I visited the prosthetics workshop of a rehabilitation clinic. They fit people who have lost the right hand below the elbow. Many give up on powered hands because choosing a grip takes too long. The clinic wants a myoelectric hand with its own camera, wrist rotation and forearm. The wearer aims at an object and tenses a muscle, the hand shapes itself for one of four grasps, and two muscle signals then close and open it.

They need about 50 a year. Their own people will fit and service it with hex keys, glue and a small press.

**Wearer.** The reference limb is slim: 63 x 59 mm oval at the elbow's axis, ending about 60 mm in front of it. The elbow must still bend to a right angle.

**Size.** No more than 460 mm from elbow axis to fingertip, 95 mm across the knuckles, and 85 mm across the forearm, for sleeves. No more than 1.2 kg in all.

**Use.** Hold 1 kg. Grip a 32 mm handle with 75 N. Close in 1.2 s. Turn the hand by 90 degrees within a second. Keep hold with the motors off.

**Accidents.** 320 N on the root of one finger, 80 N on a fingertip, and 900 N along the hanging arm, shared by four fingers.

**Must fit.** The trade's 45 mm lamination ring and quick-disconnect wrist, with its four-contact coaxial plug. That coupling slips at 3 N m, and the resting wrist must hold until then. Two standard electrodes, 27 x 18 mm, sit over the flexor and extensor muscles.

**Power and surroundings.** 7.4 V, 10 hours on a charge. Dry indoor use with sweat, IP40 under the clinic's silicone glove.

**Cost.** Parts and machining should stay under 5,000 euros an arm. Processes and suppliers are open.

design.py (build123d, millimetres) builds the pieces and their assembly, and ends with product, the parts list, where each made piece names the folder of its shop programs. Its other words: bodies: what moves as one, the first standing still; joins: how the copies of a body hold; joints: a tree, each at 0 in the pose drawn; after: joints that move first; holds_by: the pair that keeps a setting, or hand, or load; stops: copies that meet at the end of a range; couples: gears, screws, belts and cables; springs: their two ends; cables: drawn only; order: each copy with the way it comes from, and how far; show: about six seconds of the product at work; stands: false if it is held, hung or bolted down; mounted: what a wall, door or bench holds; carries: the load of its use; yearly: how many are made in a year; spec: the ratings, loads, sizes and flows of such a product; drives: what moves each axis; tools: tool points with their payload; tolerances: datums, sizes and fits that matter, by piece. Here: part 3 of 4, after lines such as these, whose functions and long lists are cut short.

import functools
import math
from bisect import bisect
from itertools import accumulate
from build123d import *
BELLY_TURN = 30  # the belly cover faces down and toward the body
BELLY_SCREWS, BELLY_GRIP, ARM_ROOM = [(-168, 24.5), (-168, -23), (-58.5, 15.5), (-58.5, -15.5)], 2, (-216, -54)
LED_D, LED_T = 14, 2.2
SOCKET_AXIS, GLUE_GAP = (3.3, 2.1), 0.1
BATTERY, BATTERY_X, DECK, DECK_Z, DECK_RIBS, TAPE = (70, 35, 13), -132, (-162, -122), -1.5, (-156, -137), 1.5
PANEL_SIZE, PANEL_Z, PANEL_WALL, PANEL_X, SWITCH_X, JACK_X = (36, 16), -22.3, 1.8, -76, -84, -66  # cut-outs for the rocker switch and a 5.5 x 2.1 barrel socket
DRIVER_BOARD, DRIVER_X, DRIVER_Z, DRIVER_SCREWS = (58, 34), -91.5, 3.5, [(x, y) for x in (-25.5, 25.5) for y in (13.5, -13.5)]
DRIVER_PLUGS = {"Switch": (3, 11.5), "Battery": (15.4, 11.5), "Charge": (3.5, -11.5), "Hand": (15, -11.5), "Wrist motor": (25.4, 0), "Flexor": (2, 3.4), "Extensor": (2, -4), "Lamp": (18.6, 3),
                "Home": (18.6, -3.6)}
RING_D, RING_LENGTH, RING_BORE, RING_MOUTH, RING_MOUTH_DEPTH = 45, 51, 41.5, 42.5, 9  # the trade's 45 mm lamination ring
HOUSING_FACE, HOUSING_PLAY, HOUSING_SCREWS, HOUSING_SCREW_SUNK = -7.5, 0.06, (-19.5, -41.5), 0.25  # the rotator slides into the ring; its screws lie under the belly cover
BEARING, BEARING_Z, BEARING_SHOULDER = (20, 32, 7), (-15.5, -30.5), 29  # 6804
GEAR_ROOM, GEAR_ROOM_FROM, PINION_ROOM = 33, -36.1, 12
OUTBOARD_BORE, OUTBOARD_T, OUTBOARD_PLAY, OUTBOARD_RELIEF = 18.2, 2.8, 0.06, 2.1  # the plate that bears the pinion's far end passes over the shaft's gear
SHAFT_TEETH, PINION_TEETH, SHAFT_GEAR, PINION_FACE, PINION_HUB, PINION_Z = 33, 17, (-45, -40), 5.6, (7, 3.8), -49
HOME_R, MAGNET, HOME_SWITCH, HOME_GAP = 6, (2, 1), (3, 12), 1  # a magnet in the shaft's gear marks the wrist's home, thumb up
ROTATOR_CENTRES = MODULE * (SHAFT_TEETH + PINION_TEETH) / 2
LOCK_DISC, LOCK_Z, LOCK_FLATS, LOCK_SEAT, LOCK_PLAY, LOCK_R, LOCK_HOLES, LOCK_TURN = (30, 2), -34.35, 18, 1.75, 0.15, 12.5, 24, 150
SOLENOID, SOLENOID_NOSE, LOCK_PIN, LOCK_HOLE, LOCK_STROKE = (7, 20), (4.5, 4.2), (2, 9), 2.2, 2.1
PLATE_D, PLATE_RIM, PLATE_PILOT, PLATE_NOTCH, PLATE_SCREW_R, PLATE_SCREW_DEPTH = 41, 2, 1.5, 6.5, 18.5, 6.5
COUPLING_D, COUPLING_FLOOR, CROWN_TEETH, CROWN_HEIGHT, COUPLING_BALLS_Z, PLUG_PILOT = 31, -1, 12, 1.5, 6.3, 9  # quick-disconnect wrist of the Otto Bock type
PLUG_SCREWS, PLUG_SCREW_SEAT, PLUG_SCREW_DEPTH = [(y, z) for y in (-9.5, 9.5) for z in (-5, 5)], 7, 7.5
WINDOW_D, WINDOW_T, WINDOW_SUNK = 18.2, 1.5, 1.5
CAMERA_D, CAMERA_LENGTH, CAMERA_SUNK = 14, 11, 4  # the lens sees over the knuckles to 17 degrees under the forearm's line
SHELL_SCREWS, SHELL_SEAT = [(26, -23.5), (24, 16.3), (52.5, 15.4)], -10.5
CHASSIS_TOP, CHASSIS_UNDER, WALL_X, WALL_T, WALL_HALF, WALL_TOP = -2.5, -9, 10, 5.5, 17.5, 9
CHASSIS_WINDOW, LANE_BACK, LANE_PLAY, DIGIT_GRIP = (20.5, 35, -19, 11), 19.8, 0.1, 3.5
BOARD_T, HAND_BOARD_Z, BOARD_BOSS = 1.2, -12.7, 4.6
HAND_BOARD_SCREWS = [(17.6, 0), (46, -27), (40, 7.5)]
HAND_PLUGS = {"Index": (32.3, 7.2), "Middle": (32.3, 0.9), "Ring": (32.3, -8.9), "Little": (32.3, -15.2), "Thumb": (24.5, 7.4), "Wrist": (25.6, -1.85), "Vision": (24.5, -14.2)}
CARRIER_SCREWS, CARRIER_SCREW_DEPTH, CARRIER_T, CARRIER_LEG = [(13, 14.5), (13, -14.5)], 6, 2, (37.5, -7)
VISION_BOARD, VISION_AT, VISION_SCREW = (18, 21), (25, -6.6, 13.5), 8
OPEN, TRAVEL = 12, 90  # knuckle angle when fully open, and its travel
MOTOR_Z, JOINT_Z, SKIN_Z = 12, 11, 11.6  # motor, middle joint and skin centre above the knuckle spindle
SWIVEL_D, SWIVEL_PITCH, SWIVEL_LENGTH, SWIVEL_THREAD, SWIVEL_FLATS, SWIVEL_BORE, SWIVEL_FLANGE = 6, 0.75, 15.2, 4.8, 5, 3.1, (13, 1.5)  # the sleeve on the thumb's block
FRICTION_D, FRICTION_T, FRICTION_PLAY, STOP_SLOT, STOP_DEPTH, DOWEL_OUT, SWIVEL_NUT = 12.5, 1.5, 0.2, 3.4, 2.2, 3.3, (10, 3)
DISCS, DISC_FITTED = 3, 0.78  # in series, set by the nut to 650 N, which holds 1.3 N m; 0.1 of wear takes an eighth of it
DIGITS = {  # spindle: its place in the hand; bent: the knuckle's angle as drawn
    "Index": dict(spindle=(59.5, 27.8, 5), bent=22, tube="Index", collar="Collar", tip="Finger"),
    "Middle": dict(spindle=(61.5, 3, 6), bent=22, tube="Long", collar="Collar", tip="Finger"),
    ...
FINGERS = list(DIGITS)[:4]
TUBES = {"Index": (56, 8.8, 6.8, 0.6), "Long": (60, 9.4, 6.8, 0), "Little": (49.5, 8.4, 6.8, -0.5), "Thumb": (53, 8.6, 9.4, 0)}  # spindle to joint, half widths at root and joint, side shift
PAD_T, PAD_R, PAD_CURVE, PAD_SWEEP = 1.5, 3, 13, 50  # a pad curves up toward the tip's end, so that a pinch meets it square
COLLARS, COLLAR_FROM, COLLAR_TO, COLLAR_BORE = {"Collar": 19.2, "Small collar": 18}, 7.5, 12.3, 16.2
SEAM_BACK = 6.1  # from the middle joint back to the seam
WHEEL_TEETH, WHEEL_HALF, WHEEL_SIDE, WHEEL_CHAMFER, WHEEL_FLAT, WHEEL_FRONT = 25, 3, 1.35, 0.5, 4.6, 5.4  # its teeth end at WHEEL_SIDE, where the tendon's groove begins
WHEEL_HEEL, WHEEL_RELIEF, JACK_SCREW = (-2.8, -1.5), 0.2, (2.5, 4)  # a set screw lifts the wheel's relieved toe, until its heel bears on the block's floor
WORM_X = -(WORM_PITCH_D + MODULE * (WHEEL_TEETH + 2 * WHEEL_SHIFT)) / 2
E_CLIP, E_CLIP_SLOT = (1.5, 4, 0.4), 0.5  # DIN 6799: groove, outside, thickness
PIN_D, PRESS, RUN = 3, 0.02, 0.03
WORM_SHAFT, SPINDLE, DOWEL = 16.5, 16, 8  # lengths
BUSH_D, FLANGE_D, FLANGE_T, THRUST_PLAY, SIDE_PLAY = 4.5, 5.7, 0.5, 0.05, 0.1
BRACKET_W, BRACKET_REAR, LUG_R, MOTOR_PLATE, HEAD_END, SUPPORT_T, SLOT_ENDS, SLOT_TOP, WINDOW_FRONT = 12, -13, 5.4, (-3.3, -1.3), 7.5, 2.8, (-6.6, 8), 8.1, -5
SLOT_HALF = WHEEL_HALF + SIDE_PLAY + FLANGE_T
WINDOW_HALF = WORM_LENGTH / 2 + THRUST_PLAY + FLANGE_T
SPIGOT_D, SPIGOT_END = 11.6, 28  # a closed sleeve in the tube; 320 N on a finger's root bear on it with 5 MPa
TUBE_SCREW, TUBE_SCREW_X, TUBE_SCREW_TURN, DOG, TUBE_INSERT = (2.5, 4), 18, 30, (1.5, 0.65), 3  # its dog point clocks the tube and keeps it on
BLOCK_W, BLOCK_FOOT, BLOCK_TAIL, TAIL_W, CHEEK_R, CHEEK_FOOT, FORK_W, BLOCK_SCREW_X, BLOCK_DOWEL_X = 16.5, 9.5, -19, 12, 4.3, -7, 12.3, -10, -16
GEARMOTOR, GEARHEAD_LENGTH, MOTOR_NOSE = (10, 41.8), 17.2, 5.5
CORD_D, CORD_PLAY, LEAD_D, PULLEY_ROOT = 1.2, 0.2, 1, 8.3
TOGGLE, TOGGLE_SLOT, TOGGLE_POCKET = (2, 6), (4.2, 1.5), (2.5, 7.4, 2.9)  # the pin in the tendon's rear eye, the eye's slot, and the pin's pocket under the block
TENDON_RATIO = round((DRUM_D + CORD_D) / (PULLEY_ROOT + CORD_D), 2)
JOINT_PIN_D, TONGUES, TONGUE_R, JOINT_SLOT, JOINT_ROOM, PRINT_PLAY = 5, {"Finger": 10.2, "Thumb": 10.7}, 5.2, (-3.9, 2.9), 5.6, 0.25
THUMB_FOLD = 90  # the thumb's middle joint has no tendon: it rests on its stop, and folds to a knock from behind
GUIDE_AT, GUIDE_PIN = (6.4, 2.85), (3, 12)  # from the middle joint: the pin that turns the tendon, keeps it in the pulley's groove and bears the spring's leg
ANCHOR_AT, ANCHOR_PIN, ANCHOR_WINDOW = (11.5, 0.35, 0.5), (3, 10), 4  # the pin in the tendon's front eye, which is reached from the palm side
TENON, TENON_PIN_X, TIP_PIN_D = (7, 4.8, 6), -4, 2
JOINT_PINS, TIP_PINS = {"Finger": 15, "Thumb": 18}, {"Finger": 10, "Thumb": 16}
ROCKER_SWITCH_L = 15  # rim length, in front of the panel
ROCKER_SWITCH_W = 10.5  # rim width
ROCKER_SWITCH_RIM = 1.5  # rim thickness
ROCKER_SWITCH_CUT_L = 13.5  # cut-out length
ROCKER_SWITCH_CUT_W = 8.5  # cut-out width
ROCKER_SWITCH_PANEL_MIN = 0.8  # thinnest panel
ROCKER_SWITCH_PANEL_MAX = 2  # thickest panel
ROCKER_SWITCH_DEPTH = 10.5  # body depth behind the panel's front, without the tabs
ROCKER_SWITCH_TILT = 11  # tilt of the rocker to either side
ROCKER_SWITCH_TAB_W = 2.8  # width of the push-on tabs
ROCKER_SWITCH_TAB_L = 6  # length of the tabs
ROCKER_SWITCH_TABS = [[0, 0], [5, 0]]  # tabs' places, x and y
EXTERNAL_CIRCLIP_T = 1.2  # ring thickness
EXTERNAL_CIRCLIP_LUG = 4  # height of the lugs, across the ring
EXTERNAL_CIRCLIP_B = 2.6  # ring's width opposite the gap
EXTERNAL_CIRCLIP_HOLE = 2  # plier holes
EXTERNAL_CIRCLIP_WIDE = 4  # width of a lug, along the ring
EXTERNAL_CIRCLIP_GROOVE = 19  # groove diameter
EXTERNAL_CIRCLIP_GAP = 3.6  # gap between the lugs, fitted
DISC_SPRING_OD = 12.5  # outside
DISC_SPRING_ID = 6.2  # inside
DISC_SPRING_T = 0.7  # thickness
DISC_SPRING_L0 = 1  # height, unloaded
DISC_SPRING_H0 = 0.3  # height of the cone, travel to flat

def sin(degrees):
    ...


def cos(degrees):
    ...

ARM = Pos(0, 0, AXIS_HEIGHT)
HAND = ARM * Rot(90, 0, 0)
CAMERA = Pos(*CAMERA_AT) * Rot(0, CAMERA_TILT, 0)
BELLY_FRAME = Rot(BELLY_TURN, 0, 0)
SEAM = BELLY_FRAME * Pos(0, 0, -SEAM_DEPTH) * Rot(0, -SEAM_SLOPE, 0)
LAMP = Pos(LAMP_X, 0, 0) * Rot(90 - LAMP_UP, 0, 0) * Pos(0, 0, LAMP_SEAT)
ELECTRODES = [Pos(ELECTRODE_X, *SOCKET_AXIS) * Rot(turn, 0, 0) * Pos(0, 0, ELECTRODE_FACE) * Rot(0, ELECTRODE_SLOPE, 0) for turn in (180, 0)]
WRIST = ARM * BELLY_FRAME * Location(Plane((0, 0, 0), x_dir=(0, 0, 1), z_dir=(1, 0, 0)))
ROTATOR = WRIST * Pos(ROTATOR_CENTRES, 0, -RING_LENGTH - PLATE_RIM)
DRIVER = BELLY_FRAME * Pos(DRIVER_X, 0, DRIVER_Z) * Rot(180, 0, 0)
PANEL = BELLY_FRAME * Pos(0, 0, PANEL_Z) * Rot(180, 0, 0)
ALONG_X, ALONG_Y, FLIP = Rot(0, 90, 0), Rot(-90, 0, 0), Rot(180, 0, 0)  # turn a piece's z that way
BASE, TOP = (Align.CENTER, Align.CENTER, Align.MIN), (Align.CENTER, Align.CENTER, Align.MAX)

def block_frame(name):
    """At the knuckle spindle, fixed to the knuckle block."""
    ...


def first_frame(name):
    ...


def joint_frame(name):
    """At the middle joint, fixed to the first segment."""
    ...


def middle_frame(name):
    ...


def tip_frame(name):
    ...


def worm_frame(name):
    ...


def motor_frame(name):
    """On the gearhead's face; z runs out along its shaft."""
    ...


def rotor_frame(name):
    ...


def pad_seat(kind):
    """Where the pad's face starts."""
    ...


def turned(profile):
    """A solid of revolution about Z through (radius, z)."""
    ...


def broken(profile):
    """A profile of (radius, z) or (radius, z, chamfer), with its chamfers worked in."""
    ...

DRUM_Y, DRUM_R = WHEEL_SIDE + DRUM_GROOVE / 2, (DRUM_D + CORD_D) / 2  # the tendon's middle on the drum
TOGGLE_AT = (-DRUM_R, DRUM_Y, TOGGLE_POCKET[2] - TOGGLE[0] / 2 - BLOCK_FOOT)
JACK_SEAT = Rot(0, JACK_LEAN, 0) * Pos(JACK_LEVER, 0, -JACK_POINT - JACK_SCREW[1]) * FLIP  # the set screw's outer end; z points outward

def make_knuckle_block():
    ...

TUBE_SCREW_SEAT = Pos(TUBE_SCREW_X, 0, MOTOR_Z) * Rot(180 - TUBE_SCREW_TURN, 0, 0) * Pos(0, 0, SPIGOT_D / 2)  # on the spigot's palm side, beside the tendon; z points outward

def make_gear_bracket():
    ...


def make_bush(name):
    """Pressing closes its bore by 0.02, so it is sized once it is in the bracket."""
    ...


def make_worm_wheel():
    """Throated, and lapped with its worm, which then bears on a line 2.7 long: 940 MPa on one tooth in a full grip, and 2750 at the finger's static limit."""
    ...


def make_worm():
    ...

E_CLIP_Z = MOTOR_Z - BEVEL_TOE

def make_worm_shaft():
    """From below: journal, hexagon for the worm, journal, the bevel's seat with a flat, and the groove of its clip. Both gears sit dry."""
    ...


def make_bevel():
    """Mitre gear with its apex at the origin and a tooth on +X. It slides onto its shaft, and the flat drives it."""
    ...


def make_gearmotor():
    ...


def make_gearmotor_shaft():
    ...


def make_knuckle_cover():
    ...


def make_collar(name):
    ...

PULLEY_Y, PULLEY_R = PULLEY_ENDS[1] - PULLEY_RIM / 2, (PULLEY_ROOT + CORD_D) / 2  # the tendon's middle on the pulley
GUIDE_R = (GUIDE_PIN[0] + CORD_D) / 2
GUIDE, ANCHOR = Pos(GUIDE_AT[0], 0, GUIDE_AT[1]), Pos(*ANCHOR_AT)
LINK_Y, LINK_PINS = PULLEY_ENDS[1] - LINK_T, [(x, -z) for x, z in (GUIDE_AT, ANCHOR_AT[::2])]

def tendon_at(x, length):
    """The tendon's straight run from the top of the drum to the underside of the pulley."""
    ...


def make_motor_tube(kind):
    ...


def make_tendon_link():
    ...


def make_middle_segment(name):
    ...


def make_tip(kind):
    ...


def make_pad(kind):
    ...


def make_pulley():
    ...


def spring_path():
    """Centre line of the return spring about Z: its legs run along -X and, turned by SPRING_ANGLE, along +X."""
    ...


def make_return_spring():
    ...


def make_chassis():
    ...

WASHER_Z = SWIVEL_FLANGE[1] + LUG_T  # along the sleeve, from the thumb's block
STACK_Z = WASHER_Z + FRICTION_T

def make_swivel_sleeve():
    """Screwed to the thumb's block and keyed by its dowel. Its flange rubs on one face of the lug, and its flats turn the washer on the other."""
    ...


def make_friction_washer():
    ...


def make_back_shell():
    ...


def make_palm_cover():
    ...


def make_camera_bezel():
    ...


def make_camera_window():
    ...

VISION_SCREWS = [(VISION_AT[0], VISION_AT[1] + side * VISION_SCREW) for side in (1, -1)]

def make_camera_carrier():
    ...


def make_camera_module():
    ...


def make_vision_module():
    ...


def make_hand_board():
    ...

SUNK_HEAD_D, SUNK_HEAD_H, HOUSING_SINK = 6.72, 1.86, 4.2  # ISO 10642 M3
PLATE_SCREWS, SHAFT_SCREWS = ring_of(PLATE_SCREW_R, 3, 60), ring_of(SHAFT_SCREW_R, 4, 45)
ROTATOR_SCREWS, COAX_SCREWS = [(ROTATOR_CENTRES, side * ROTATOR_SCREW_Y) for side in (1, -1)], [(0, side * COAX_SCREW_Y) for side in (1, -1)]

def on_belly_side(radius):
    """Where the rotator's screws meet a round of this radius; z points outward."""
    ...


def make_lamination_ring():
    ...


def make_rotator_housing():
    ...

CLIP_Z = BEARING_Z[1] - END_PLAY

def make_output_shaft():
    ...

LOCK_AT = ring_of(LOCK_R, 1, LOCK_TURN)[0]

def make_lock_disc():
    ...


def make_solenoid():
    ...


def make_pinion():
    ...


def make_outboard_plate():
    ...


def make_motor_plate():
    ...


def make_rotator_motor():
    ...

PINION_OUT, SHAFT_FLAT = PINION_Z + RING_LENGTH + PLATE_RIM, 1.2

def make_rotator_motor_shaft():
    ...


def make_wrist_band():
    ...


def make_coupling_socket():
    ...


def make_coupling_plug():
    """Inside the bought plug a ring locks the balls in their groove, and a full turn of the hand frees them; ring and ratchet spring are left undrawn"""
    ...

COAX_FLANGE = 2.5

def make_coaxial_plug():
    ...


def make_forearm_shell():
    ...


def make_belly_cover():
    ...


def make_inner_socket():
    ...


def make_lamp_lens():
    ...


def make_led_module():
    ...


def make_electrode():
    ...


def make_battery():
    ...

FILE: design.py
def make_battery_tape():
    with BuildPart() as tape:
        Box(DECK[1] - DECK[0] - 2, 25, TAPE, align=TOP)
    return tape.part


def driver_board_outline():
    with BuildSketch() as outline:
        RectangleRounded(*DRIVER_BOARD, 2)
    return outline.sketch


def make_driver_board():
    outline = driver_board_outline()
    with BuildPart() as board:
        extrude(outline, BOARD_T)
        with Locations(*DRIVER_SCREWS):
            Hole(1.1)
    return board.part


# ---------------------------------------------------------------- standard parts
def make_screw(d, length, head, key, button=False):
    """ISO 4762, or ISO 7380 with a button head."""
    high = 0.55 * d if button else d
    top = [(head / 2, 0.25), (0.46 * head, 0.4 * high), (0.34 * head, 0.78 * high), (0.21 * head, high)] if button else [(head / 2, high, 0.08 * d)]
    with BuildPart() as screw:
        add(turned(broken([(0, -length), (d / 2, -length, 0.12 * d), (d / 2, 0), (head / 2, 0), *top, (0, high)])))
        with BuildSketch(Plane.XY.offset(high)):
            RegularPolygon(key / 2, 6, major_radius=False)
        extrude(amount=-0.55 * high, mode=Mode.SUBTRACT)
    return screw.part


def make_sunk_screw():
    with BuildPart() as screw:
        add(turned(broken([(0, -6), (1.5, -6, 0.3), (1.5, -SUNK_HEAD_H), (SUNK_HEAD_D / 2, 0), (0, 0)])))
        with BuildSketch():
            RegularPolygon(1, 6, major_radius=False)
        extrude(amount=-1.1, mode=Mode.SUBTRACT)
    return screw.part


def make_set_screw(d, length, key, dog=None):
    """ISO 4026, or ISO 4028 with a dog point."""
    point = [(dog[0] / 2, -length), (dog[0] / 2, dog[1] - length), (d / 2, dog[1] - length)] if dog else [(d / 2, -length, 0.12 * d)]
    with BuildPart() as screw:
        add(turned(broken([(0, -length), *point, (d / 2, 0), (0, 0)])))
        with BuildSketch():
            RegularPolygon(key / 2, 6, major_radius=False)
        extrude(amount=-0.39 * length, mode=Mode.SUBTRACT)
    return screw.part


def make_e_clip():
    groove, outside, thick = E_CLIP
    with BuildPart() as clip:
        with BuildSketch():
            Circle(outside / 2)
            Circle(groove / 2, mode=Mode.SUBTRACT)
            Polygon((0, -0.43 * groove), (outside, -0.43 * groove), (outside, 0.43 * groove), (0, 0.43 * groove), align=None, mode=Mode.SUBTRACT)
        extrude(amount=thick)
    return clip.part


def make_disc_spring_disc():
    with BuildPart() as disc:
        with BuildSketch(Plane.XZ):  # the cone's section; T is measured upright, so that L0 = H0 + T
            Polygon((DISC_SPRING_OD / 2, 0), (DISC_SPRING_OD / 2, DISC_SPRING_T), (DISC_SPRING_ID / 2, DISC_SPRING_L0), (DISC_SPRING_ID / 2, DISC_SPRING_H0), align=None)
            fillet(vertices(), 0.12 * DISC_SPRING_T)
        revolve(axis=Axis.Z)
    return disc.part


def make_pin(d, length):
    return turned(broken([(0, 0), (d / 2, 0, 0.1 * d), (d / 2, length, 0.1 * d), (0, length)]))


def make_insert(d, length):
    with BuildPart() as insert:
        Cylinder(d / 2 + 0.5, length, align=TOP)
        Hole(d / 2)
    return insert.part


def make_bearing_ring(inner):
    bore, outside = (BEARING[0], 23.8) if inner else (24.3, BEARING[1])
    return turned(broken([(bore / 2, 0, 0.3 if inner else 0.05), (outside / 2, 0, 0.05 if inner else 0.3), (outside / 2, BEARING[2], 0.05 if inner else 0.3), (bore / 2, BEARING[2], 0.3 if inner else 0.05)]))


def make_external_circlip_ring():
    inner = EXTERNAL_CIRCLIP_GROOVE / 2  # it sits on the groove's floor
    across = EXTERNAL_CIRCLIP_GAP / 2 + EXTERNAL_CIRCLIP_WIDE / 2  # from the middle to a plier hole
    with BuildPart() as ring:
        with BuildSketch() as flat:
            with Locations((0, 0.2 * EXTERNAL_CIRCLIP_B)):
                Circle(inner + 0.8 * EXTERNAL_CIRCLIP_B)  # off centre: the ring thins towards its lugs
            with Locations((-across, -0.6 * inner), (across, -0.6 * inner)):
                Rectangle(EXTERNAL_CIRCLIP_WIDE, inner + EXTERNAL_CIRCLIP_LUG, align=(Align.CENTER, Align.MAX))
            Circle(inner + EXTERNAL_CIRCLIP_LUG, mode=Mode.INTERSECT)
            Circle(inner, mode=Mode.SUBTRACT)
            Rectangle(EXTERNAL_CIRCLIP_GAP, inner + 2 * EXTERNAL_CIRCLIP_LUG, align=(Align.CENTER, Align.MAX), mode=Mode.SUBTRACT)
            fillet(flat.vertices(), 0.15 * EXTERNAL_CIRCLIP_B)
            down = math.sqrt((inner + EXTERNAL_CIRCLIP_LUG - EXTERNAL_CIRCLIP_HOLE) ** 2 - across**2)
            with Locations((-across, -down), (across, -down)):
                Circle(EXTERNAL_CIRCLIP_HOLE / 2, mode=Mode.SUBTRACT)  # for the pliers
        extrude(amount=EXTERNAL_CIRCLIP_T)
    return ring.part


def make_jack():
    return turned([(0, -13), (3.25, -13), (3.25, -8), (4, -8), (4, 0), (5, 0), (5, 2), (2.8, 2), (2.8, -7), (1, -7), (1, 0.5), (0, 0.5)])


def make_nut(d, across, height):
    with BuildPart() as nut:
        with BuildSketch():
            RegularPolygon(across / 2, 6, major_radius=False)
            Circle(d / 2, mode=Mode.SUBTRACT)
        extrude(amount=height)
    return nut.part


def make_rocker_switch_housing():
    with BuildPart() as housing:
        with Locations((0, 0, ROCKER_SWITCH_RIM / 2)):
            Box(ROCKER_SWITCH_L, ROCKER_SWITCH_W, ROCKER_SWITCH_RIM)
        fillet(housing.edges().filter_by(Axis.Z), 1)
        chamfer(housing.faces().sort_by(Axis.Z)[-1].edges(), 0.5)
        with Locations((0, 0, -ROCKER_SWITCH_DEPTH / 2)):
            Box(ROCKER_SWITCH_CUT_L - 0.3, ROCKER_SWITCH_CUT_W - 0.3, ROCKER_SWITCH_DEPTH)
        with BuildSketch(Plane.XZ):  # snap wedges at both ends; their slopes take every panel thickness
            end = ROCKER_SWITCH_CUT_L / 2 - 0.2
            Polygon((end, -ROCKER_SWITCH_PANEL_MIN), (end + 0.75, -ROCKER_SWITCH_PANEL_MAX - 0.4), (end, -ROCKER_SWITCH_DEPTH * 0.65), align=None)
            mirror(about=Plane.YZ)
        extrude(amount=ROCKER_SWITCH_CUT_W * 0.22, both=True)
        with Locations((0, 0, -2.5 - ROCKER_SWITCH_L / 10)):  # well for the rocker
            Box(ROCKER_SWITCH_CUT_L - 2.3, ROCKER_SWITCH_CUT_W - 1.7, ROCKER_SWITCH_L, align=(Align.CENTER, Align.CENTER, Align.MIN), mode=Mode.SUBTRACT)
        with Locations(Location((0, 0, ROCKER_SWITCH_RIM / 2), (90, 0, 0))):
            Cylinder(0.65, ROCKER_SWITCH_CUT_W - 0.8, mode=Mode.SUBTRACT)  # the rocker's pivots snap in here
        with Locations(*[(x, y, -ROCKER_SWITCH_DEPTH - ROCKER_SWITCH_TAB_L / 2) for x, y in ROCKER_SWITCH_TABS]):
            Box(0.8, ROCKER_SWITCH_TAB_W, ROCKER_SWITCH_TAB_L)
        with Locations(*[Location((x, y, -ROCKER_SWITCH_DEPTH - ROCKER_SWITCH_TAB_L * 0.6), (0, 90, 0)) for x, y in ROCKER_SWITCH_TABS]):
            Cylinder(ROCKER_SWITCH_TAB_W / 7, 2, mode=Mode.SUBTRACT)
    return housing.part

def make_rocker_switch_rocker():
    r, slope = ROCKER_SWITCH_CUT_L / 2 - 1.3, math.tan(math.radians(ROCKER_SWITCH_TILT))
    top = ROCKER_SWITCH_RIM / 2 + 0.3  # height of the V's bottom above the pivot
    with BuildPart() as level:
        with BuildSketch(Plane.XZ):
            Circle(r)
            Polygon((0, top), (r, top + r * slope), (r, -2), (-r, -2), (-r, top + r * slope), align=None, mode=Mode.INTERSECT)
        extrude(amount=ROCKER_SWITCH_CUT_W / 2 - 1, both=True)
        with Locations(Location((0, 0, 0), (90, 0, 0))):
            Cylinder(0.6, ROCKER_SWITCH_CUT_W - 0.9)
        with BuildSketch(Plane(Location((0.55 * r, 0, top + 0.55 * r * slope), (0, -ROCKER_SWITCH_TILT, 0)))):
            Rectangle(r * 0.4, 0.6)  # I: on
        extrude(amount=-0.2, mode=Mode.SUBTRACT)
        with BuildSketch(Plane(Location((-0.55 * r, 0, top + 0.55 * r * slope), (0, ROCKER_SWITCH_TILT, 0)))):
            Circle(r * 0.2)  # O: off
            Circle(r * 0.2 - 0.5, mode=Mode.SUBTRACT)
        extrude(amount=-0.2, mode=Mode.SUBTRACT)
    with BuildPart() as rocker:  # drawn off, its O end pressed
        with Locations(Location((0, 0, ROCKER_SWITCH_RIM / 2), (0, -ROCKER_SWITCH_TILT, 0))):
            add(level.part)
    return rocker.part


# ---------------------------------------------------------------- where the rest goes
ON_HAND_BOARD, ON_DRIVER = HAND * Pos(0, 0, HAND_BOARD_Z), ARM * DRIVER
ON_PLATE = WRIST * Pos(0, 0, -RING_LENGTH - PLATE_RIM)
PLUG_FRAME = WRIST * Rot(0, 0, -BELLY_TURN)
ON_SWIVEL = block_frame("Thumb") * Pos(BLOCK_SCREW_X, 0, -BLOCK_FOOT) * FLIP  # z from the thumb's block through the lug
ON_SWITCH, ON_JACK = ARM * PANEL * Pos(SWITCH_X, 0, 0), ARM * PANEL * Pos(JACK_X, 0, 0)
ON_DECK = ARM * BELLY_FRAME * Pos(0, 0, DECK_Z)
ON_OUTBOARD = WRIST * Pos(0, 0, GEAR_ROOM_FROM - OUTBOARD_T)
ON_LOCK = ON_OUTBOARD * Pos(*LOCK_AT)
ON_HOME = WRIST * Pos(-HOME_R, 0, SHAFT_GEAR[0])
DISC_PLACES = [ON_SWIVEL * Pos(0, 0, STACK_Z + (k + 0.5) * DISC_FITTED) * Rot(180 * k, 0, 0) * Pos(0, 0, -DISC_SPRING_L0 / 2) for k in range(DISCS)]  # drawn free, into what they press


def bush_frames(name):
    """Two on the worm's shaft, the small one first, and two on the spindle; each has its flange inside."""
    frame = first_frame(name)
    return [frame * Pos(WORM_X, 0, 0) * turn * Pos(0, 0, WINDOW_HALF - FLANGE_T) for turn in (Rot(), FLIP)] + [frame * ALONG_Y * turn * Pos(0, 0, SLOT_HALF - FLANGE_T) for turn in (Rot(), FLIP)]


def across(frame, length):
    """For a pin that lies across a digit."""
    return frame * ALONG_Y * Pos(0, 0, -length / 2)


if __name__ == "__main__":
    block, bracket, bush, wheel, worm, cover = make_knuckle_block(), make_gear_bracket(), make_bush("Bush"), make_worm_wheel(), make_worm(), make_knuckle_cover()
    small_bush, bevel, gearmotor, gearmotor_shaft = make_bush("Small bush"), make_bevel(), make_gearmotor(), make_gearmotor_shaft()
    collar, small_collar = make_collar("Collar"), make_collar("Small collar")
    long_tube, finger_tip, finger_pad, pulley, spring = make_motor_tube("Long"), make_tip("Finger"), make_pad("Finger"), make_pulley(), make_return_spring()
    worm_shaft, spindle, dowel = make_worm_shaft(), make_pin(PIN_D, SPINDLE), make_pin(PIN_D, DOWEL)
    joint_pin, tip_pin = make_pin(JOINT_PIN_D, JOINT_PINS["Finger"]), make_pin(TIP_PIN_D, TIP_PINS["Finger"])
    guide_pin, anchor_pin, link, toggle, e_clip = make_pin(*GUIDE_PIN), make_pin(*ANCHOR_PIN), make_tendon_link(), make_pin(*TOGGLE), make_e_clip()
    jack_screw, tube_screw, tube_insert = make_set_screw(*JACK_SCREW, 1.3), make_set_screw(*TUBE_SCREW, 1.3, DOG), make_insert(TUBE_SCREW[0], TUBE_INSERT)
    m2x6, m25x6, m25x12, m3x8, m3x10 = make_screw(2, 6, 3.8, 1.5), make_screw(2.5, 6, 4.5, 2), make_screw(2.5, 12, 4.5, 2), make_screw(3, 8, 5.5, 2.5), make_screw(3, 10, 5.5, 2.5)
    digit_screw, insert_m2, insert_m25 = make_screw(3, 8, 5.7, 2, button=True), make_insert(2, 3), make_insert(2.5, 4)
    sunk_screw, m2x4 = make_sunk_screw(), make_screw(2, 4, 3.8, 1.5)
    inner_ring, outer_ring, electrode, disc_spring = make_bearing_ring(True), make_bearing_ring(False), make_electrode(), make_disc_spring_disc()
    assembly = Compound(children=[
        ARM * make_forearm_shell(),  # Forearm shell-1
        ARM * make_belly_cover(),  # Belly cover-1
        ARM * make_inner_socket(),  # Inner socket-1
        *[ARM * place * electrode for place in ELECTRODES],  # Electrode
        ARM * LAMP * make_lamp_lens(),  # Lamp lens-1
        ARM * LAMP * Pos(0, 0, -LED_T - 0.2) * make_led_module(),  # Status lamp-1
        ON_DECK * Pos(sum(DECK) / 2, 0, 0) * make_battery_tape(),  # Battery tape-1
        ON_DECK * Pos(BATTERY_X, 0, -TAPE) * make_battery(),  # Battery-1
        ON_DRIVER * make_driver_board(),  # Driver board-1
        *[ON_DRIVER * Pos(x, y, 0) * insert_m2 for x, y in DRIVER_SCREWS],  # Driver board insert
        *[ON_DRIVER * Pos(x, y, BOARD_T) * m2x6 for x, y in DRIVER_SCREWS],  # Driver board screw
        *[ARM * SEAM * Pos(x, y, 0) * FLIP * insert_m25 for x, y in BELLY_SCREWS],  # Belly insert
        *[ARM * SEAM * Pos(x, y, -BELLY_GRIP) * FLIP * m25x6 for x, y in BELLY_SCREWS],  # Belly screw
        ON_SWITCH * make_rocker_switch_housing(),  # Power switch-1
        ON_SWITCH * make_rocker_switch_rocker(),  # Power switch rocker-1
        ON_JACK * make_jack(),  # Charge socket-1
        ON_JACK * Pos(0, 0, -PANEL_WALL - 4) * Rot(0, 0, 30) * make_nut(8, 13, 4),  # Charge socket nut-1
        WRIST * make_lamination_ring(),  # Lamination ring-1
        WRIST * make_rotator_housing(),  # Rotator housing-1
        *[WRIST * place * sunk_screw for place in on_belly_side(RING_D / 2 - HOUSING_SCREW_SUNK)],  # Rotator screw, thread lock
        *[WRIST * Pos(0, 0, z) * outer_ring for z in BEARING_Z],  # Wrist bearing outer ring
        *[WRIST * Pos(0, 0, z) * inner_ring for z in BEARING_Z],  # Wrist bearing inner ring
        WRIST * make_output_shaft(),  # Output shaft-1
        WRIST * Pos(0, 0, CLIP_Z - EXTERNAL_CIRCLIP_T) * make_external_circlip_ring(),  # Shaft circlip-1
        ON_HOME * make_pin(*MAGNET),  # Home magnet-1
        ON_HOME * Pos(0, 0, -HOME_GAP) * FLIP * make_pin(*HOME_SWITCH),  # Home switch-1
        WRIST * Pos(0, 0, LOCK_Z) * make_lock_disc(),  # Lock disc-1
        ON_OUTBOARD * make_outboard_plate(),  # Outboard plate-1
        ON_LOCK * make_solenoid(),  # Lock solenoid-1
        ON_LOCK * Pos(0, 0, SOLENOID_NOSE[1] + LOCK_STROKE - LOCK_PIN[1]) * make_pin(*LOCK_PIN),  # Lock pin-1
        ON_PLATE * make_motor_plate(),  # Motor plate-1
        *[ON_PLATE * Pos(x, y, 0) * FLIP * m2x6 for x, y in PLATE_SCREWS],  # Motor plate screw, thread lock
        ROTATOR * make_rotator_motor(),  # Wrist gearmotor-1
        ROTATOR * make_rotator_motor_shaft(),  # Wrist gearmotor shaft-1
        *[ON_PLATE * Pos(x, y, PLATE_RIM + PLATE_PILOT) * m2x6 for x, y in ROTATOR_SCREWS],  # Wrist motor screw, thread lock
        ROTATOR * Pos(0, 0, PINION_OUT) * make_pinion(),  # Pinion-1
        ROTATOR * Pos(SHAFT_FLAT + 2, 0, PINION_OUT + PINION_HUB[1] / 2) * ALONG_X * make_set_screw(2, 2, 0.9),  # Pinion set screw, thread lock-1
        ON_PLATE * make_coaxial_plug(),  # Coaxial plug-1
        *[ON_PLATE * Pos(x, y, -COAX_FLANGE) * FLIP * m2x6 for x, y in COAX_SCREWS],  # Coaxial plug screw
        WRIST * make_wrist_band(),  # Wrist band-1
        WRIST * make_coupling_socket(),  # Coupling socket-1
        *[WRIST * Pos(x, y, COUPLING_FLOOR) * m3x10 for x, y in SHAFT_SCREWS],  # Coupling socket screw, thread lock
        PLUG_FRAME * make_coupling_plug(),  # Coupling plug-1
        *[HAND * Pos(PLUG_SCREW_SEAT, y, z) * Rot(0, -90, 0) * m3x8 for y, z in PLUG_SCREWS],  # Coupling plug screw, thread lock
        HAND * make_chassis(),  # Chassis-1
        HAND * make_back_shell(),  # Back shell-1
        HAND * make_palm_cover(),  # Palm cover-1
        *[HAND * Pos(x, y, CHASSIS_TOP) * FLIP * insert_m25 for x, y in SHELL_SCREWS],  # Shell insert
        *[HAND * Pos(x, y, SHELL_SEAT) * FLIP * m25x12 for x, y in SHELL_SCREWS],  # Shell screw
        HAND * CAMERA * make_camera_bezel(),  # Camera bezel-1
        HAND * CAMERA * Pos(0, 0, -WINDOW_SUNK - WINDOW_T) * make_camera_window(),  # Camera window-1
        HAND * CAMERA * Pos(0, 0, -CAMERA_SUNK) * make_camera_module(),  # Camera-1
        HAND * make_camera_carrier(),  # Camera carrier-1
        *[HAND * Pos(x, y, WALL_TOP + CARRIER_T) * m2x6 for x, y in CARRIER_SCREWS],  # Carrier screw
        HAND * Pos(*VISION_AT) * make_vision_module(),  # Vision module-1
        *[HAND * Pos(x, y, VISION_AT[2]) * insert_m2 for x, y in VISION_SCREWS],  # Vision module insert
        *[HAND * Pos(x, y, VISION_AT[2] + BOARD_T) * m2x4 for x, y in VISION_SCREWS],  # Vision module screw
        ON_HAND_BOARD * make_hand_board(),  # Hand board-1
        *[ON_HAND_BOARD * Pos(x, y, 0) * FLIP * m2x6 for x, y in HAND_BOARD_SCREWS],  # Hand board screw
        ON_SWIVEL * make_swivel_sleeve(),  # Swivel sleeve-1
        ON_SWIVEL * Pos(0, 0, WASHER_Z) * make_friction_washer(),  # Friction washer-1
        *[place * disc_spring for place in DISC_PLACES],  # Disc spring
        ON_SWIVEL * Pos(0, 0, STACK_Z + DISCS * DISC_FITTED) * make_nut(SWIVEL_D, *SWIVEL_NUT),  # Swivel nut, thread lock-1
        ON_SWIVEL * Pos(0, 0, SWIVEL_LENGTH) * make_screw(3, 20, 5.7, 2, button=True),  # Swivel screw, thread lock-1
        *[block_frame(n) * block for n in DIGITS],  # Knuckle block
        *[block_frame(n) * Pos(BLOCK_SCREW_X, 0, -BLOCK_FOOT - DIGIT_GRIP) * FLIP * digit_screw for n in FINGERS],  # Digit screw, thread lock
        *[block_frame(n) * Pos(BLOCK_DOWEL_X, 0, -BLOCK_FOOT - DOWEL_OUT) * dowel for n in DIGITS],  # Block dowel
        *[block_frame(n) * ALONG_Y * wheel for n in DIGITS],  # Worm wheel
        *[block_frame(n) * JACK_SEAT * jack_screw for n in DIGITS],  # Wheel set screw, thread lock
        *[across(block_frame(n) * Pos(*TOGGLE_AT), TOGGLE[1]) * toggle for n in FINGERS],  # Tendon toggle
        *[across(block_frame(n), SPINDLE) * spindle for n in DIGITS],  # Knuckle spindle
        *[first_frame(n) * bracket for n in DIGITS],  # Gear bracket
        *[place * bush for n in DIGITS for place in bush_frames(n)[1:]],  # Bush
        ON_OUTBOARD * Pos(ROTATOR_CENTRES, 0, -FLANGE_T) * bush,  # Pinion bush-1
        *[bush_frames(n)[0] * small_bush for n in DIGITS],  # Small bush
        *[worm_frame(n) * worm for n in DIGITS],  # Worm
        *[worm_frame(n) * worm_shaft for n in DIGITS],  # Worm shaft
        *[worm_frame(n) * Pos(0, 0, MOTOR_Z) * bevel for n in DIGITS],  # Worm bevel
        *[first_frame(n) * Pos(WORM_X, 0, E_CLIP_Z) * e_clip for n in DIGITS],  # Worm shaft clip
        *[motor_frame(n) * gearmotor for n in FINGERS],  # Finger gearmotor
        *[rotor_frame(n) * gearmotor_shaft for n in FINGERS],  # Finger gearmotor shaft
        motor_frame("Thumb") * gearmotor,  # Thumb gearmotor-1
        rotor_frame("Thumb") * gearmotor_shaft,  # Thumb gearmotor shaft-1
        *[rotor_frame(n) * Pos(0, 0, MOTOR_PLATE[1] - WORM_X) * bevel for n in DIGITS],  # Motor bevel
        *[first_frame(n) * cover for n in FINGERS],  # Knuckle cover
        first_frame("Thumb") * cover,  # Thumb knuckle cover-1
        *[first_frame(n) * Pos(COLLAR_FROM, 0, SKIN_Z) * ALONG_X * collar for n in FINGERS[:3]],  # Collar
        *[first_frame(n) * Pos(COLLAR_FROM, 0, SKIN_Z) * ALONG_X * small_collar for n in ("Little", "Thumb")],  # Small collar
        first_frame("Index") * make_motor_tube("Index"),  # Index finger tube-1
        *[first_frame(n) * long_tube for n in ("Middle", "Ring")],  # Long finger tube
        first_frame("Little") * make_motor_tube("Little"),  # Little finger tube-1
        first_frame("Thumb") * make_motor_tube("Thumb"),  # Thumb tube-1
        *[first_frame(n) * TUBE_SCREW_SEAT * Pos(0, 0, TUBE_INSERT + 2 * GLUE_GAP) * tube_insert for n in DIGITS],  # Tube insert
        *[first_frame(n) * TUBE_SCREW_SEAT * Pos(0, 0, TUBE_SCREW[1] - DOG[1]) * tube_screw for n in DIGITS],  # Tube set screw, thread lock
        middle_frame("Index") * make_middle_segment("Index"),  # Index finger segment-1
        middle_frame("Middle") * make_middle_segment("Middle"),  # Middle finger segment-1
        middle_frame("Ring") * make_middle_segment("Ring"),  # Ring finger segment-1
        middle_frame("Little") * make_middle_segment("Little"),  # Little finger segment-1
        middle_frame("Thumb") * make_middle_segment("Thumb"),  # Thumb segment-1
        *[middle_frame(n) * ALONG_Y * pulley for n in DIGITS],  # Tendon pulley
        *[middle_frame(n) * ALONG_Y * Pos(0, 0, LINK_Y) * link for n in FINGERS],  # Tendon link
        *[joint_frame(n) * ALONG_Y * spring for n in DIGITS],  # Return spring
        *[across(middle_frame(n) * GUIDE, GUIDE_PIN[1]) * guide_pin for n in FINGERS],  # Tendon guide pin
        *[across(middle_frame(n) * ANCHOR, ANCHOR_PIN[1]) * anchor_pin for n in FINGERS],  # Tendon anchor pin
        *[across(middle_frame(n), JOINT_PINS["Finger"]) * joint_pin for n in FINGERS],  # Finger joint pin
        across(middle_frame("Thumb"), JOINT_PINS["Thumb"]) * make_pin(JOINT_PIN_D, JOINT_PINS["Thumb"]),  # Thumb joint pin-1
        *[tip_frame(n) * finger_tip for n in FINGERS],  # Fingertip
        tip_frame("Thumb") * make_tip("Thumb"),  # Thumb tip-1
        *[across(tip_frame(n) * Pos(TENON_PIN_X, 0, 0), TIP_PINS["Finger"]) * tip_pin for n in FINGERS],  # Fingertip pin
        across(tip_frame("Thumb") * Pos(TENON_PIN_X, 0, 0), TIP_PINS["Thumb"]) * make_pin(TIP_PIN_D, TIP_PINS["Thumb"]),  # Thumb tip pin-1
        *[tip_frame(n) * pad_seat("Finger") * finger_pad for n in FINGERS],  # Finger pad
        tip_frame("Thumb") * pad_seat("Thumb") * make_pad("Thumb"),  # Thumb pad-1
    ])


# ---------------------------------------------------------------- the product
def at(frame, *point):
    return [round(v, 3) for v in (frame * Pos(*point)).position]


def way(frame, *direction):
    return [round(v, 5) for v in ((frame * Pos(*direction)).position - frame.position).normalized()]


def copies(piece, count):
    return [f"{piece}-{k + 1}" for k in range(count)]


def put(what, frame, direction, travel):
    return {"put": [what] if isinstance(what, str) else what, "from": way(frame, *direction), "travel": travel}


def made(folder, material, finish, **more):
    return {"folder": folder, "material": material, "finish": finish, **more}


def bought(name, material, finish, grams, **more):
    return {"bought": name, "material": material, "finish": finish, "grams": grams, **more}


def thread(male, d, pitch, start, end):
    return {"male": male, "d": d, "pitch": pitch, "from": list(start), "to": list(end)}


X, Y, Z, BACK, LEFT, DOWN = (1, 0, 0), (0, 1, 0), (0, 0, 1), (-1, 0, 0), (0, -1, 0), (0, 0, -1)
GREY, AL, HARD_AL = "#70767c paint", "aluminium 6061-T6", "aluminium 7075-T6"
FINGER_MOTOR = "planetary gear motor 10 mm, 4.5 V 1.5 W, {}:1, with suppression capacitor"
WRIST_MOTOR = "planetary gear motor 16 mm, 7.4 V 4 W, 231:1, with magnetic encoder"
LOCK = "tubular solenoid bolt 7 x 20, 7.4 V 3 W at 25 per cent, hardened pin 2, stroke 2.1, put out by its spring"
HARD_PIN = "hardened dowel pin {} m6 x {}, steel, ISO 8734"
BEVEL, STEEL = "mitre gear, module 0.5, 15 teeth, bore 2 with flat, hardened", "alloy steel 42CrMo4"
SWITCH = "rectangular rocker switch 15 x 10.5, cut-out 13.5 x 8.5, 1-pole, 6 A"
NOSE_THREAD = [thread(True, MOTOR_NOSE, 0.5, (0, 0, 0), (0, 0, MOTOR_PLATE[1] - MOTOR_PLATE[0]))]
PIECES = {
    "Forearm shell": made("forearm_shell", "PA12", GREY),
    "Belly cover": made("belly_cover", "PA12", GREY),
    "Inner socket": made("inner_socket", "PA12", "#3a3d42 plastic"),
    "Lamp lens": made("lamp_lens", "PA12", "white plastic"),
    "Driver board": made("driver_board", "FR4", "green"),
    "Lamination ring": made("lamination_ring", AL, "black anodised aluminium"),
    "Rotator housing": made("rotator_housing", AL, "dark grey anodised aluminium"),
    "Output shaft": made("output_shaft", HARD_AL, "dark grey anodised aluminium"),
    "Motor plate": made("motor_plate", AL, "aluminium"),
    "Outboard plate": made("outboard_plate", AL, "aluminium"),
    "Lock disc": made("lock_disc", "stainless steel 304", "stainless steel"),
    "Pinion": made("pinion", "steel C45", "steel"),
    "Wrist band": made("wrist_band", AL, "black paint"),
    "Chassis": made("chassis", HARD_AL, "dark grey anodised aluminium"),
    "Back shell": made("back_shell", "PA12", GREY),
    "Palm cover": made("palm_cover", "PA12", GREY),
    "Camera bezel": made("camera_bezel", AL, "aluminium"),
    "Camera window": made("camera_window", "acrylic", "#3b2622 plastic"),  # smoked, and clear to the camera
    "Camera carrier": made("camera_carrier", "PA12", "black plastic"),
    "Hand board": made("hand_board", "FR4", "green"),
    "Swivel sleeve": made("swivel_sleeve", "phosphor bronze", "bronze", threads=[thread(True, SWIVEL_D, SWIVEL_PITCH, (0, 0, SWIVEL_LENGTH - SWIVEL_THREAD), (0, 0, SWIVEL_LENGTH))]),
    "Friction washer": made("friction_washer", "phosphor bronze", "bronze"),
    "Knuckle block": made("knuckle_block", HARD_AL, "dark grey anodised aluminium"),
    "Worm wheel": made("worm_wheel", STEEL, "phosphated, dark grey"),
    "Gear bracket": made("gear_bracket", STEEL, "nickel steel"),
    **{name: made("bush", "phosphor bronze", "bronze") for name in ("Bush", "Pinion bush")},
    "Small bush": made("small_bush", "phosphor bronze", "bronze"),
    "Worm": made("worm", "case-hardening steel 16MnCr5", "steel"),
    "Worm shaft": made("worm_shaft", "bearing steel 100Cr6", "ground steel"),
    "Knuckle cover": made("knuckle_cover", "PA12", "#2b2d31 paint"),
    "Thumb knuckle cover": made("knuckle_cover", "PA12", GREY),
    "Collar": made("collar", AL, "polished aluminium"),
    "Small collar": made("small_collar", AL, "polished aluminium"),
    **{f"{kind} finger tube": made(f"{kind.lower()}_finger_tube", "PA12", GREY) for kind in ("Index", "Long", "Little")},
    "Thumb tube": made("thumb_tube", "PA12", GREY),
    **{f"{name} finger segment": made(f"{name.lower()}_finger_segment", "PA12", GREY) for name in FINGERS},
    "Thumb segment": made("thumb_segment", "PA12", GREY),
    "Fingertip": made("fingertip", "PA12", GREY),
    "Thumb tip": made("thumb_tip", "PA12", GREY),
    "Finger pad": made("finger_pad", "rubber NBR", "#62676d rubber"),
    "Thumb pad": made("thumb_pad", "rubber NBR", "#62676d rubber"),
    "Tendon pulley": made("tendon_pulley", "brass C360", "brass"),
    "Tendon link": made("tendon_link", "stainless spring steel 301", "stainless steel"),
    "Return spring": made("return_spring", "stainless spring steel 301", "stainless steel", flexible=True),
    "Electrode": bought("myoelectric electrode with amplifier, 27 x 18, 7.4 V", "ABS", "black plastic", 4.5),
    "Status lamp": bought("LED module 14 mm, white, 7.4 V 0.15 W", "FR4", "white plastic", 0.6),
    "Battery": bought("lithium polymer pack 2S, 7.4 V 1.3 Ah, with protection circuit and thermistor", "lithium polymer", "#27408b plastic", 66),
    "Battery tape": bought("self-adhesive hook-and-loop tape, 25 wide", "fabric", "black fabric", 0.8),
    "Power switch": bought(SWITCH, "pa66", "black plastic", 1.4),
    "Power switch rocker": bought(SWITCH, "pa66", "black plastic", 0.5),
    "Charge socket": {"bought": "JACK 5.5x2.1"},
    "Charge socket nut": {"bought": "ISO4035 M8x1"},
    "Wrist bearing outer ring": {"bought": "BEARING 6804"},
    "Wrist bearing inner ring": {"bought": "BEARING 6804"},
    "Shaft circlip": bought("shaft circlip DIN 471 20 x 1.2, groove 19 x 1.3", "spring steel", "blackened spring steel", 1.3, flexible=True),
    "Wrist gearmotor": bought(WRIST_MOTOR, "steel", "steel", 56, threads=[thread(False, 2, 0.4, (0, y, 0), (0, y, -4)) for _, y in ROTATOR_SCREWS]),
    "Wrist gearmotor shaft": bought(WRIST_MOTOR, "steel", "steel", 1),
    "Lock solenoid": bought(LOCK, "steel", "nickel steel", 5.4),
    "Lock pin": bought(LOCK, "hardened steel", "ground steel", 0.22),
    "Home magnet": bought("neodymium disc magnet 2 x 1, N45", "neodymium", "nickel steel", 0.02),
    "Home switch": bought("Hall switch in a barrel 3 x 12, 3.3 V 0.01 W, open drain", "stainless steel", "stainless steel", 0.5),
    "Coaxial plug": bought("coaxial wrist plug, slip ring with 4 contacts, 8.4 V 6 A", "acetal", "black plastic", 7),
    "Coupling socket": bought("quick-disconnect wrist, arm side, with ratchet crown", "stainless steel", "stainless steel", 32),
    "Coupling plug": bought("quick-disconnect wrist, hand side, with ball lock, ratchet and coaxial socket", "stainless steel", "stainless steel", 46),
    "Camera": bought("camera module 14 mm, 640 x 480, 120 degree lens, 3.3 V 0.2 W", "ABS", "black plastic", 3),
    "Vision module": bought("vision processor module with radio, 21 x 18, 7.4 V 0.8 W", "FR4", "green", 3),
    "Disc spring": bought("disc spring DIN 2093 A, 12.5 x 6.2 x 0.7, 660 N", "spring steel 51CrV4", "phosphated, dark grey", 0.51, flexible=True),
    "Swivel nut, thread lock": {"bought": f"ISO4035 M{SWIVEL_D}x{SWIVEL_PITCH}"},
    "Swivel screw, thread lock": {"bought": "ISO7380 M3x20"},
    "Finger gearmotor": bought(FINGER_MOTOR.format(64), "steel", "steel", 15, threads=NOSE_THREAD),
    "Finger gearmotor shaft": bought(FINGER_MOTOR.format(64), "steel", "steel", 0.3),
    "Thumb gearmotor": bought(FINGER_MOTOR.format(50), "steel", "steel", 15, threads=NOSE_THREAD),
    "Thumb gearmotor shaft": bought(FINGER_MOTOR.format(50), "steel", "steel", 0.3),
    **{name: bought(BEVEL, "hardened steel", "steel", 0.8) for name in ("Worm bevel", "Motor bevel")},
    **{name: bought(HARD_PIN.format(*size), "hardened steel, 60 HRC", "ground steel", grams) for name, size, grams in (
        ("Knuckle spindle", (PIN_D, SPINDLE), 0.89), ("Block dowel", (PIN_D, DOWEL), 0.44), ("Tendon guide pin", GUIDE_PIN, 0.67), ("Tendon anchor pin", ANCHOR_PIN, 0.55), ("Tendon toggle", TOGGLE, 0.15))},
    "Worm shaft clip": {"bought": f"DIN6799 {E_CLIP[0]}"},
    "Wheel set screw, thread lock": {"bought": "ISO4026 M{}x{}".format(*JACK_SCREW)},
    "Tube set screw, thread lock": bought("set screw with dog point M{} x {}, ISO 4028".format(*TUBE_SCREW), "stainless steel", "stainless steel", 0.11,
                                          threads=[thread(True, TUBE_SCREW[0], 0.45, (0, 0, 0), (0, 0, DOG[1] - TUBE_SCREW[1]))]),
    "Tube insert": {"bought": f"INSERT M{TUBE_SCREW[0]}x{TUBE_INSERT}"},
    **{f"{kind} joint pin": {"bought": f"ISO2338 {JOINT_PIN_D}x{length}"} for kind, length in JOINT_PINS.items()},
    "Fingertip pin": {"bought": f"ISO2338 {TIP_PIN_D}x{TIP_PINS['Finger']}"},
    "Thumb tip pin": {"bought": f"ISO2338 {TIP_PIN_D}x{TIP_PINS['Thumb']}"},
    **{name: {"bought": "ISO4762 M2x6"} for name in ("Driver board screw", "Wrist motor screw, thread lock", "Motor plate screw, thread lock", "Coaxial plug screw", "Carrier screw", "Hand board screw")},
    "Vision module screw": {"bought": "ISO4762 M2x4"},
    "Rotator screw, thread lock": {"bought": "ISO10642 M3x6"},
    "Belly screw": {"bought": "ISO4762 M2.5x6"},
    "Shell screw": {"bought": "ISO4762 M2.5x12"},
    "Coupling plug screw, thread lock": {"bought": "ISO4762 M3x8"},
    "Coupling socket screw, thread lock": {"bought": "ISO4762 M3x10"},
    "Digit screw, thread lock": {"bought": "ISO7380 M3x8"},
    "Pinion set screw, thread lock": {"bought": "ISO4026 M2x2"},
    **{name: {"bought": "INSERT M2x3"} for name in ("Driver board insert", "Vision module insert")},
    **{name: {"bought": "INSERT M2.5x4"} for name in ("Belly insert", "Shell insert")},
}


def digit_copies(name):
    """The copies that one digit is built from."""
    k, thumb = list(DIGITS).index(name) + 1, name == "Thumb"
    own = lambda finger, other: f"{other}-1" if thumb else f"{finger}-{k}"
    shared = dict(block="Knuckle block", dowel="Block dowel", wheel="Worm wheel", jack="Wheel set screw, thread lock", spindle="Knuckle spindle", bracket="Gear bracket", worm="Worm", worm_shaft="Worm shaft",
                  worm_bevel="Worm bevel", clip="Worm shaft clip", motor_bevel="Motor bevel", insert="Tube insert", screw="Tube set screw, thread lock", pulley="Tendon pulley", spring="Return spring",
                  guide="Tendon guide pin", anchor="Tendon anchor pin", link="Tendon link", toggle="Tendon toggle")
    return dict({key: f"{piece}-{k}" for key, piece in shared.items()}, bushes=[f"Small bush-{k}", *copies("Bush", 3 * k)[-3:]], cover=own("Knuckle cover", "Thumb knuckle cover"),
                motor=own("Finger gearmotor", "Thumb gearmotor"), shaft=own("Finger gearmotor shaft", "Thumb gearmotor shaft"), pin=own("Finger joint pin", "Thumb joint pin"),
                tip=own("Fingertip", "Thumb tip"), tip_pin=own("Fingertip pin", "Thumb tip pin"), pad=own("Finger pad", "Thumb pad"), segment="Thumb segment-1" if thumb else f"{name} finger segment-1",
                tube=["Index finger tube-1", *copies("Long finger tube", 2), "Little finger tube-1", "Thumb tube-1"][k - 1], collar=[*copies("Collar", 3), *copies("Small collar", 2)][k - 1])

def digit(name):
    """Bodies, joints, gearing, drive and order of one digit."""
    c, low, thumb = digit_copies(name), name.lower(), name == "Thumb"
    base, first, middle, joint, tip = "thumb base" if thumb else "palm", first_frame(name), middle_frame(name), joint_frame(name), tip_frame(name)
    span = [OPEN - DIGITS[name]["bent"], OPEN + TRAVEL - DIGITS[name]["bent"]]
    hinge = lambda label, on, moves, frame, axis, **more: {"name": f"{low} {label}", "type": "hinge", "on": on, "moves": f"{low} {moves}", "at": at(frame, 0, 0, 0), "axis": way(frame, *axis), **more}
    of_tendon = lambda *items: [] if thumb else list(items)
    screw, onto_pad = first * TUBE_SCREW_SEAT, (sin(PAD_SWEEP / 2), 0, -cos(PAD_SWEEP / 2))
    return dict(
        fixed=[c[key] for key in ("block", "dowel", "wheel", "jack", "spindle", *of_tendon("toggle"))],
        bodies={f"{low} first segment": [c["bracket"], *c["bushes"], c["motor"], c["cover"], c["tube"], c["insert"], c["screw"], c["collar"], c["spring"]],
                f"{low} outer segment": [c[key] for key in ("segment", "pulley", "pin", "tip", "tip_pin", "pad", *of_tendon("guide", "anchor", "link"))],
                f"{low} worm shaft": [c["worm"], c["worm_shaft"], c["worm_bevel"], c["clip"]], f"{low} motor shaft": [c["shaft"], c["motor_bevel"]]},
        joins=[*[[bush, c["bracket"], "press"] for bush in c["bushes"]], [c["dowel"], c["block"], "press"], [c["spindle"], c["block"], "press"], [c["cover"], c["bracket"], "snap"],
               [c["clip"], c["worm_shaft"], "snap"], [c["insert"], c["tube"], "press"], [c["motor_bevel"], c["shaft"], "glue"],  # retaining compound; the flat carries the torque
               [c["motor"], c["bracket"], "glue"],  # retaining compound in its seat, so that its own torque cannot unscrew the nose
               [c["tip"], c["segment"], "glue"], [c["tube"], c["bracket"], "glue"], [c["collar"], c["tube"], "glue"], [c["pin"], c["segment"], "press"],
               [c["tip_pin"], c["segment"], "press"], [c["tip_pin"], c["tip"], "press"], [c["pad"], c["tip"], "glue"], *of_tendon([c["guide"], c["segment"], "press"], [c["anchor"], c["segment"], "press"])],
        joints=[hinge("knuckle", base, "first segment", first, Y, range=span),
                hinge("middle joint", f"{low} first segment", "outer segment", joint, Y, range=[0, THUMB_FOLD] if thumb else [round(TENDON_RATIO * end, 2) for end in span]),
                hinge("worm", f"{low} first segment", "worm shaft", worm_frame(name), Z), hinge("motor", f"{low} first segment", "motor shaft", motor_frame(name), DOWN)],
        couples=[{"follows": f"{low} worm", "drive": f"{low} knuckle", "ratio": WHEEL_TEETH, "between": [c["worm"], c["wheel"]]},
                 {"follows": f"{low} motor", "drive": f"{low} worm", "ratio": 1, "between": [c["motor_bevel"], c["worm_bevel"]]},
                 *of_tendon({"follows": f"{low} middle joint", "drive": f"{low} knuckle", "ratio": TENDON_RATIO, "cable": True})],
        stops=[*[{"joint": f"{low} knuckle", "at": end, "between": [c["bracket"], c["block"]]} for end in span],
               *([{"joint": f"{low} middle joint", "at": 0, "between": [c["segment"], c["tube"]]}] if thumb else [])],
        springs=[{"copy": c["spring"], "from": [f"{low} first segment", at(joint * ALONG_Y, *(spring_path()[0] @ 0))], "to": [f"{low} outer segment", at(joint * ALONG_Y, *(spring_path()[2] @ 1))]}],
        # 3.05 mN m at 1 A, through 64 x 25 (the thumb: 50 x 25) at 20 per cent; four fingers grip a 32 mm handle with 85 N
        drives=[{"joint": f"{low} knuckle", "by": [c["motor"], c["shaft"]], "rated": 0.38 if thumb else 0.49, "peak": 0.77 if thumb else 0.98, "speed": 111 if thumb else 85}],
        order=[{"group": f"{low} tip", "steps": [{"put": [c["tip"]]}, put(c["pad"], tip * pad_seat(DIGITS[name]["tip"]), onto_pad, 6)]},
               {"group": f"{low} outer", "steps": [{"put": [c["segment"]]}, put(f"@{low} tip", tip, X, 12), put(c["tip_pin"], tip, Y, 20)]},
               {"group": f"{low} tube", "steps": [{"put": [c["tube"]]}, put(c["insert"], screw, Z, 8)]},
               {"group": f"{low} pulley", "steps": [{"put": [c["pulley"]]}, put(c["spring"], joint, LEFT, 8), *of_tendon(put(c["link"], joint, Y, 8))]},
               {"group": low, "steps": [
                   {"put": [c["bracket"]]},
                   *[{"put": [bush], "path": [[3.1 * v for v in way(place, *DOWN)], [20 * v for v in way(first, *out)]]} for bush, place, out in zip(c["bushes"], bush_frames(name), (BACK, BACK, DOWN, DOWN))],
                   put([c["motor"], c["shaft"]], first, X, 40), put(c["motor_bevel"], first, BACK, 12), put([c["worm"], c["worm_bevel"]], first, BACK, 12), put(c["worm_shaft"], first, DOWN, 18), put(c["clip"], first, BACK, 8),
                   put(c["wheel"], first, (1, 0, -0.5), 25), put(c["block"], block_frame(name), DOWN, 20), put(c["dowel"], block_frame(name), DOWN, 10), put(c["spindle"], first, Y, 20),
                   put(c["jack"], block_frame(name) * JACK_SEAT, Z, 8),  # worm, wheel and bevels are packed with molybdenum disulphide EP grease, NLGI 2, before the cover goes on
                   put(c["cover"], first, Z, 25), put(c["collar"], first, X, 50), put(f"@{low} tube", first, X, 45), put(c["screw"], screw, Z, 8),
                   put(f"@{low} pulley", joint, X, 20), put(f"@{low} outer", middle, X, 25), put(c["pin"], middle, Y, 22),
                   *of_tendon(put([c["guide"], c["anchor"]], middle, LEFT, 16), put(c["toggle"], block_frame(name), DOWN, 8))]}])


PARTS = [digit(name) for name in DIGITS]
pose = lambda angles: {f"{name.lower()} knuckle": angle - DIGITS[name]["bent"] for name, angle in angles.items()}
of_digits = lambda key, parts=PARTS: [item for part in parts for item in part[key]]


def cable(d, finish, *runs):
    """Each run: a body, a frame and points in it, each with the way that the cable takes there."""
    return {"d": d, "finish": finish, "through": [[name, at(frame, *point), way(frame, *heading)] for name, frame, points in runs for point, heading in points]}


def arc_points(centre, radius, angles, y, turn):
    """Points and headings on a circle in a digit's side view; turn: 1 toward rising angles."""
    return [((centre[0] + radius * cos(a), y, centre[1] + radius * sin(a)), (-turn * sin(a), 0, turn * cos(a))) for a in angles]


def tendon(name):
    """From the toggle under the block, over the drum, under motor and pulley, and over the guide pin to the anchor pin."""
    low, length, (x, _, z) = name.lower(), TUBES[DIGITS[name]["tube"]][0], ANCHOR_AT
    run = tuple(tendon_at(1, length) - tendon_at(0, length))
    return cable(CORD_D, "white fabric",
                 ("palm", block_frame(name), [((*TOGGLE_AT[:2], TOGGLE_AT[2] + TOGGLE[0] / 2), Z), *arc_points((0, 0), DRUM_R + 0.03, [180, 140, 100], DRUM_Y, -1)]),
                 (f"{low} first segment", first_frame(name), [(tuple(tendon_at(x, length)), run) for x in (3, SPIGOT_END, length - SEAM_BACK)]),
                 (f"{low} outer segment", middle_frame(name), [*arc_points((0, 0), PULLEY_R + 0.03, [-70, -30, 10], PULLEY_Y, 1), *arc_points(GUIDE_AT, GUIDE_R + 0.02, [170, 120, 70], PULLEY_Y, -1),
                                                               ((x - ANCHOR_PIN[0] / 2 * cos(45), PULLEY_Y, z + ANCHOR_PIN[0] / 2 * sin(45)), (cos(45), 0, -sin(45)))]))


def motor_lead(name):
    """Back along the groove over the motor, down the groove in the knuckle cover, out beside the spindle, and in a slack loop to its plug. Closing draws 11 mm from the loop."""
    end, side, (x, y) = MOTOR_PLATE[1] + GEARMOTOR[1], (BRACKET_W + LEAD_D) / 2 + 0.25, HAND_PLUGS[name]
    inside = [((end + 1.2, 0, MOTOR_Z + 2.9), Z), ((end - 1.8, 0, MOTOR_Z + 5.9), BACK), ((SPIGOT_END + 6, 0, MOTOR_Z + 5.8), BACK), ((SPIGOT_END, 0, MOTOR_Z + 6.45), BACK),
              ((COLLAR_TO, 0, MOTOR_Z + 6.45), BACK), ((HEAD_END, 0, MOTOR_Z + 6.75), BACK), ((3.2, 3.4, MOTOR_Z + 5.9), (-0.45, 0.77, -0.45)), ((0.6, side, MOTOR_Z + 0.3), (-0.4, 0.03, -0.9)), ((-2.6, side, 6.6), (-0.65, 0, -0.75)), ((-7.6, side, 2.2), (-0.85, 0, -0.5))]
    loop = [((x, y, HAND_BOARD_Z + BOARD_T + 9), DOWN), ((x, y, HAND_BOARD_Z + BOARD_T + SH_HEIGHT), DOWN)]
    return cable(LEAD_D, "black rubber", (f"{name.lower()} first segment", first_frame(name), inside), ("palm", HAND, [*LEAD_LOOPS[name], *loop]))


SH_HEIGHT, PH_HEIGHT, POWER_HEIGHT, MICROFIT_HEIGHT = 4.3, 8, 10, 17  # plugs over their board
LEAD_LOOPS = {"Index": [((42, 30.5, 6), (-0.9, -1, -0.7)), ((33.5, 23.5, 13), (-0.4, -0.9, 1)), ((32, 15.5, 13), (-0.1, -0.8, -1))],
              "Middle": [((44, 9.5, 8), (-1, 0, 0.7)), ((37.5, 9.5, 17), (-1, -0.1, 0.2)), ((33, 8, 11), (0.2, -0.4, -1))],
              "Ring": [((41, -13, 7.5), (-1, -0.3, -0.1)), ((27, -14.5, 7), (-1, 0.4, 0)), ((24.5, -9.5, 7), (0.4, 1, -0.1)), ((30, -7.5, 4.5), (0.8, -0.4, -1))],
              "Little": [((41, -29, 5.5), (-1, -0.1, 0.4)), ((35, -26, 16), (-0.7, 1, 0.2)), ((33, -20.5, 10), (-0.1, 0.3, -1))],
              "Thumb": [((18.5, 23.5, -6), Z), ((19, 21.5, 8), (0, -0.3, 1)), ((19, 15.5, 15), LEFT), ((20.5, 9.5, 8), (0.3, -0.2, -1))]}
IN_ARM = ARM * BELLY_FRAME
CORES = [(1, "red rubber"), (-1, "black rubber")]
PACK_END = BATTERY_X + BATTERY[0] / 2
to_driver = lambda plug, high, pin=0: ((DRIVER_X + DRIVER_PLUGS[plug][0] + pin, -DRIVER_PLUGS[plug][1], DRIVER_Z - BOARD_T - high), Z)
to_hand_board = lambda plug, high, pin=0: ((HAND_PLUGS[plug][0], HAND_PLUGS[plug][1] + pin, HAND_BOARD_Z + BOARD_T + high), DOWN)
CABLES = [
    *[cable(d, finish, ("forearm", IN_ARM, [((PACK_END, -5.9, -11 + 1.6 * k), X), ((-89 + 2 * k, -5.5, -12 + 1.6 * k), (1, 0, -0.4)), ((-80.5 + 3 * k, -8.5, -19.3), (1, -0.8, -0.1)), to_driver("Battery", MICROFIT_HEIGHT, 3 * k)]))
      for k, d, finish in ((-1, 1.4, "red rubber"), (0, 1.4, "black rubber"), (1, 1, "white rubber"))],
